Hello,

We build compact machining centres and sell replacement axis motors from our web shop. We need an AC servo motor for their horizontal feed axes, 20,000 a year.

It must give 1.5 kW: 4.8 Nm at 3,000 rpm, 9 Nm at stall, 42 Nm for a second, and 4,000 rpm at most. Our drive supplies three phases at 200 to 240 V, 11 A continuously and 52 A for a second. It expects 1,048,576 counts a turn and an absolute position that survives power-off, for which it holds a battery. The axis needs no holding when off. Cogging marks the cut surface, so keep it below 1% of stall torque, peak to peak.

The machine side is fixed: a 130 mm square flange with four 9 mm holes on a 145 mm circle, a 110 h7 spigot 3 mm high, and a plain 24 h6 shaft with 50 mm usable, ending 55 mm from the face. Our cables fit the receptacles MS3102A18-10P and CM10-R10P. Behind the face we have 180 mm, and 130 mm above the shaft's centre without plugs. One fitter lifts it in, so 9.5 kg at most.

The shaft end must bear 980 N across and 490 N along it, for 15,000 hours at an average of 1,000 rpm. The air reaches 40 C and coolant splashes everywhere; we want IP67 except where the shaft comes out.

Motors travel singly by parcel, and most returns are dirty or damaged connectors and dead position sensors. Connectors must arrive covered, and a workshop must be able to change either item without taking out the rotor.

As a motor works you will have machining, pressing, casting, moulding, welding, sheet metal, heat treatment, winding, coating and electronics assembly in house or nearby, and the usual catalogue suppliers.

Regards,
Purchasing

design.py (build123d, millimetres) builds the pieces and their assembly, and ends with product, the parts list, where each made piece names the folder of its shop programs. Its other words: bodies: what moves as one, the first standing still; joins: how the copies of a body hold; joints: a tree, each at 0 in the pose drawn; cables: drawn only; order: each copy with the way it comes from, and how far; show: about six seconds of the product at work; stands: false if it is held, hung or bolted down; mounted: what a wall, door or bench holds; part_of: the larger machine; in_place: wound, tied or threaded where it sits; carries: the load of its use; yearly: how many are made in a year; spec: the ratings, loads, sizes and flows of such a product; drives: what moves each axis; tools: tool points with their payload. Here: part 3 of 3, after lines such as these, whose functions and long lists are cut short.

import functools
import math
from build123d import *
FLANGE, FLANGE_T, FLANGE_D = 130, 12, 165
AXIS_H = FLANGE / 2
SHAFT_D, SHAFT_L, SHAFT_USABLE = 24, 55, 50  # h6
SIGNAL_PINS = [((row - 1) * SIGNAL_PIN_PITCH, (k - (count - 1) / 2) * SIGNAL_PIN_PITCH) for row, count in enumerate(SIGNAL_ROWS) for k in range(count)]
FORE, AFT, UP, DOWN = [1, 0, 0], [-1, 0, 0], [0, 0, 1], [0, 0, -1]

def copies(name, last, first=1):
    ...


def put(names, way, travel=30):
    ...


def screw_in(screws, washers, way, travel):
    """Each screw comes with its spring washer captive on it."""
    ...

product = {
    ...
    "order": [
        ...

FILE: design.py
        {"group": "rear", "steps": [
            {"put": ["Rear bracket-1"]}, put("Base dowel-1", AFT, 10), put("Earth lug-1", FORE), *screw_in(["Earth screw-1"], ["Lock washer M4-5"], FORE, 35),
            put("Wave washer-1", FORE), put("Bracket O-ring-2", FORE, 10)]},
        put("@rear", AFT, 40),  # the four leads are drawn through its window as it goes on
        *screw_in(copies("Rear screw", 4), copies("Lock washer M5", 8, 5), AFT, 50),
        put("Box gasket-1", UP, 10), put("Connector box-1", UP, 10), put(copies("Foot plate", 4), UP),
        *screw_in(copies("Box screw", 4), copies("Lock washer M3", 4), UP, 35),
        put("Power O-ring-1", UP, 10), put(["Power shell-1", "Power insert-1", *copies("Power pin", 4)], UP, 15),  # with the leads soldered to it
        *screw_in(copies("Box screw", 8, 5), copies("Lock washer M3", 8, 5), UP, 35),
        {"group": "encoder board", "steps": [{"put": ["Encoder board-1"]}, put("Harness socket-1", AFT, 5)]},
        # the rear bearing is pressed on the bare spindle; the front one then stands on an anvil that reaches its inner ring through the base's lip
        {"group": "spindle", "steps": [{"put": ["Encoder spindle-1"]}, put(["Encoder bearing inner-1", "Encoder bearing outer-1"], FORE, 20)]},
        {"group": "encoder", "steps": [
            {"put": ["Encoder base-1"]}, put(["Encoder bearing inner-2", "Encoder bearing outer-2"], AFT), put("Bearing spacer-1", AFT), put("Encoder wave washer-1", AFT),
            put("@spindle", AFT), put("Coupling hub-2", FORE, 15),
            put("Turn magnet-1", AFT, 10), put("Code disc-1", AFT, 10), put("Cover O-ring-1", AFT), put("Base O-ring-1", FORE, 10), put("@encoder board", AFT, 10),
            *screw_in(copies("Board screw", 3), copies("Small lock washer", 3), AFT, 10)]},
        put("Coupling slider-1", AFT, 10), put("@encoder", AFT, 15),
        *screw_in(copies("Base screw", 4), copies("Lock washer M4", 4), AFT, 40),
        {"group": "cover", "steps": [
            {"put": ["Encoder cover-1"]}, put("Signal O-ring-1", UP, 5), put(["Signal shell-1", "Signal insert-1", *copies("Signal pin", len(SIGNAL_PINS))], UP, 15),
            *screw_in(copies("Signal screw", 4), copies("Small lock washer", 7, 4), UP, 20)]},
        put("Harness plug-1", DOWN, 8),  # it hangs on the cover's wires
        put("@cover", AFT, 35),
        *screw_in(copies("Cover screw", 4), copies("Lock washer M3", 12, 9), AFT, 40),
        put("Rating label-1", [0, -1, 0], 5), put("Power cap-1", UP, 20), put("Signal cap-1", UP, 10),
    ],
    "show": [{"move": {"shaft": 1080}, "seconds": 2}, {"move": {"shaft": 1260}, "seconds": 1.5, "steady": True}, {"move": {"shaft": 0}, "seconds": 2.5}],
    "carries": [{"on": ["Shaft-1"], "newtons": 980}],
    "stands": False,
    "mounted": ["Front bracket-1"],
    "part_of": "machine tool feed axis",
    "spec": {
        "size": [217.5, FLANGE, None], "grams": 8300, "volts": 200, "watts": 1500,
        "ip": 67,  # except where the shaft passes the lip seal
        "mates": [["Front bracket-1", "PCD 145"]],
        "loads": [{"on": "Shaft-1", "newtons": 490, "way": AFT, "at": [SHAFT_L, 0, AXIS_H]}, {"joint": "shaft", "newton_metres": 42}],
    },
}
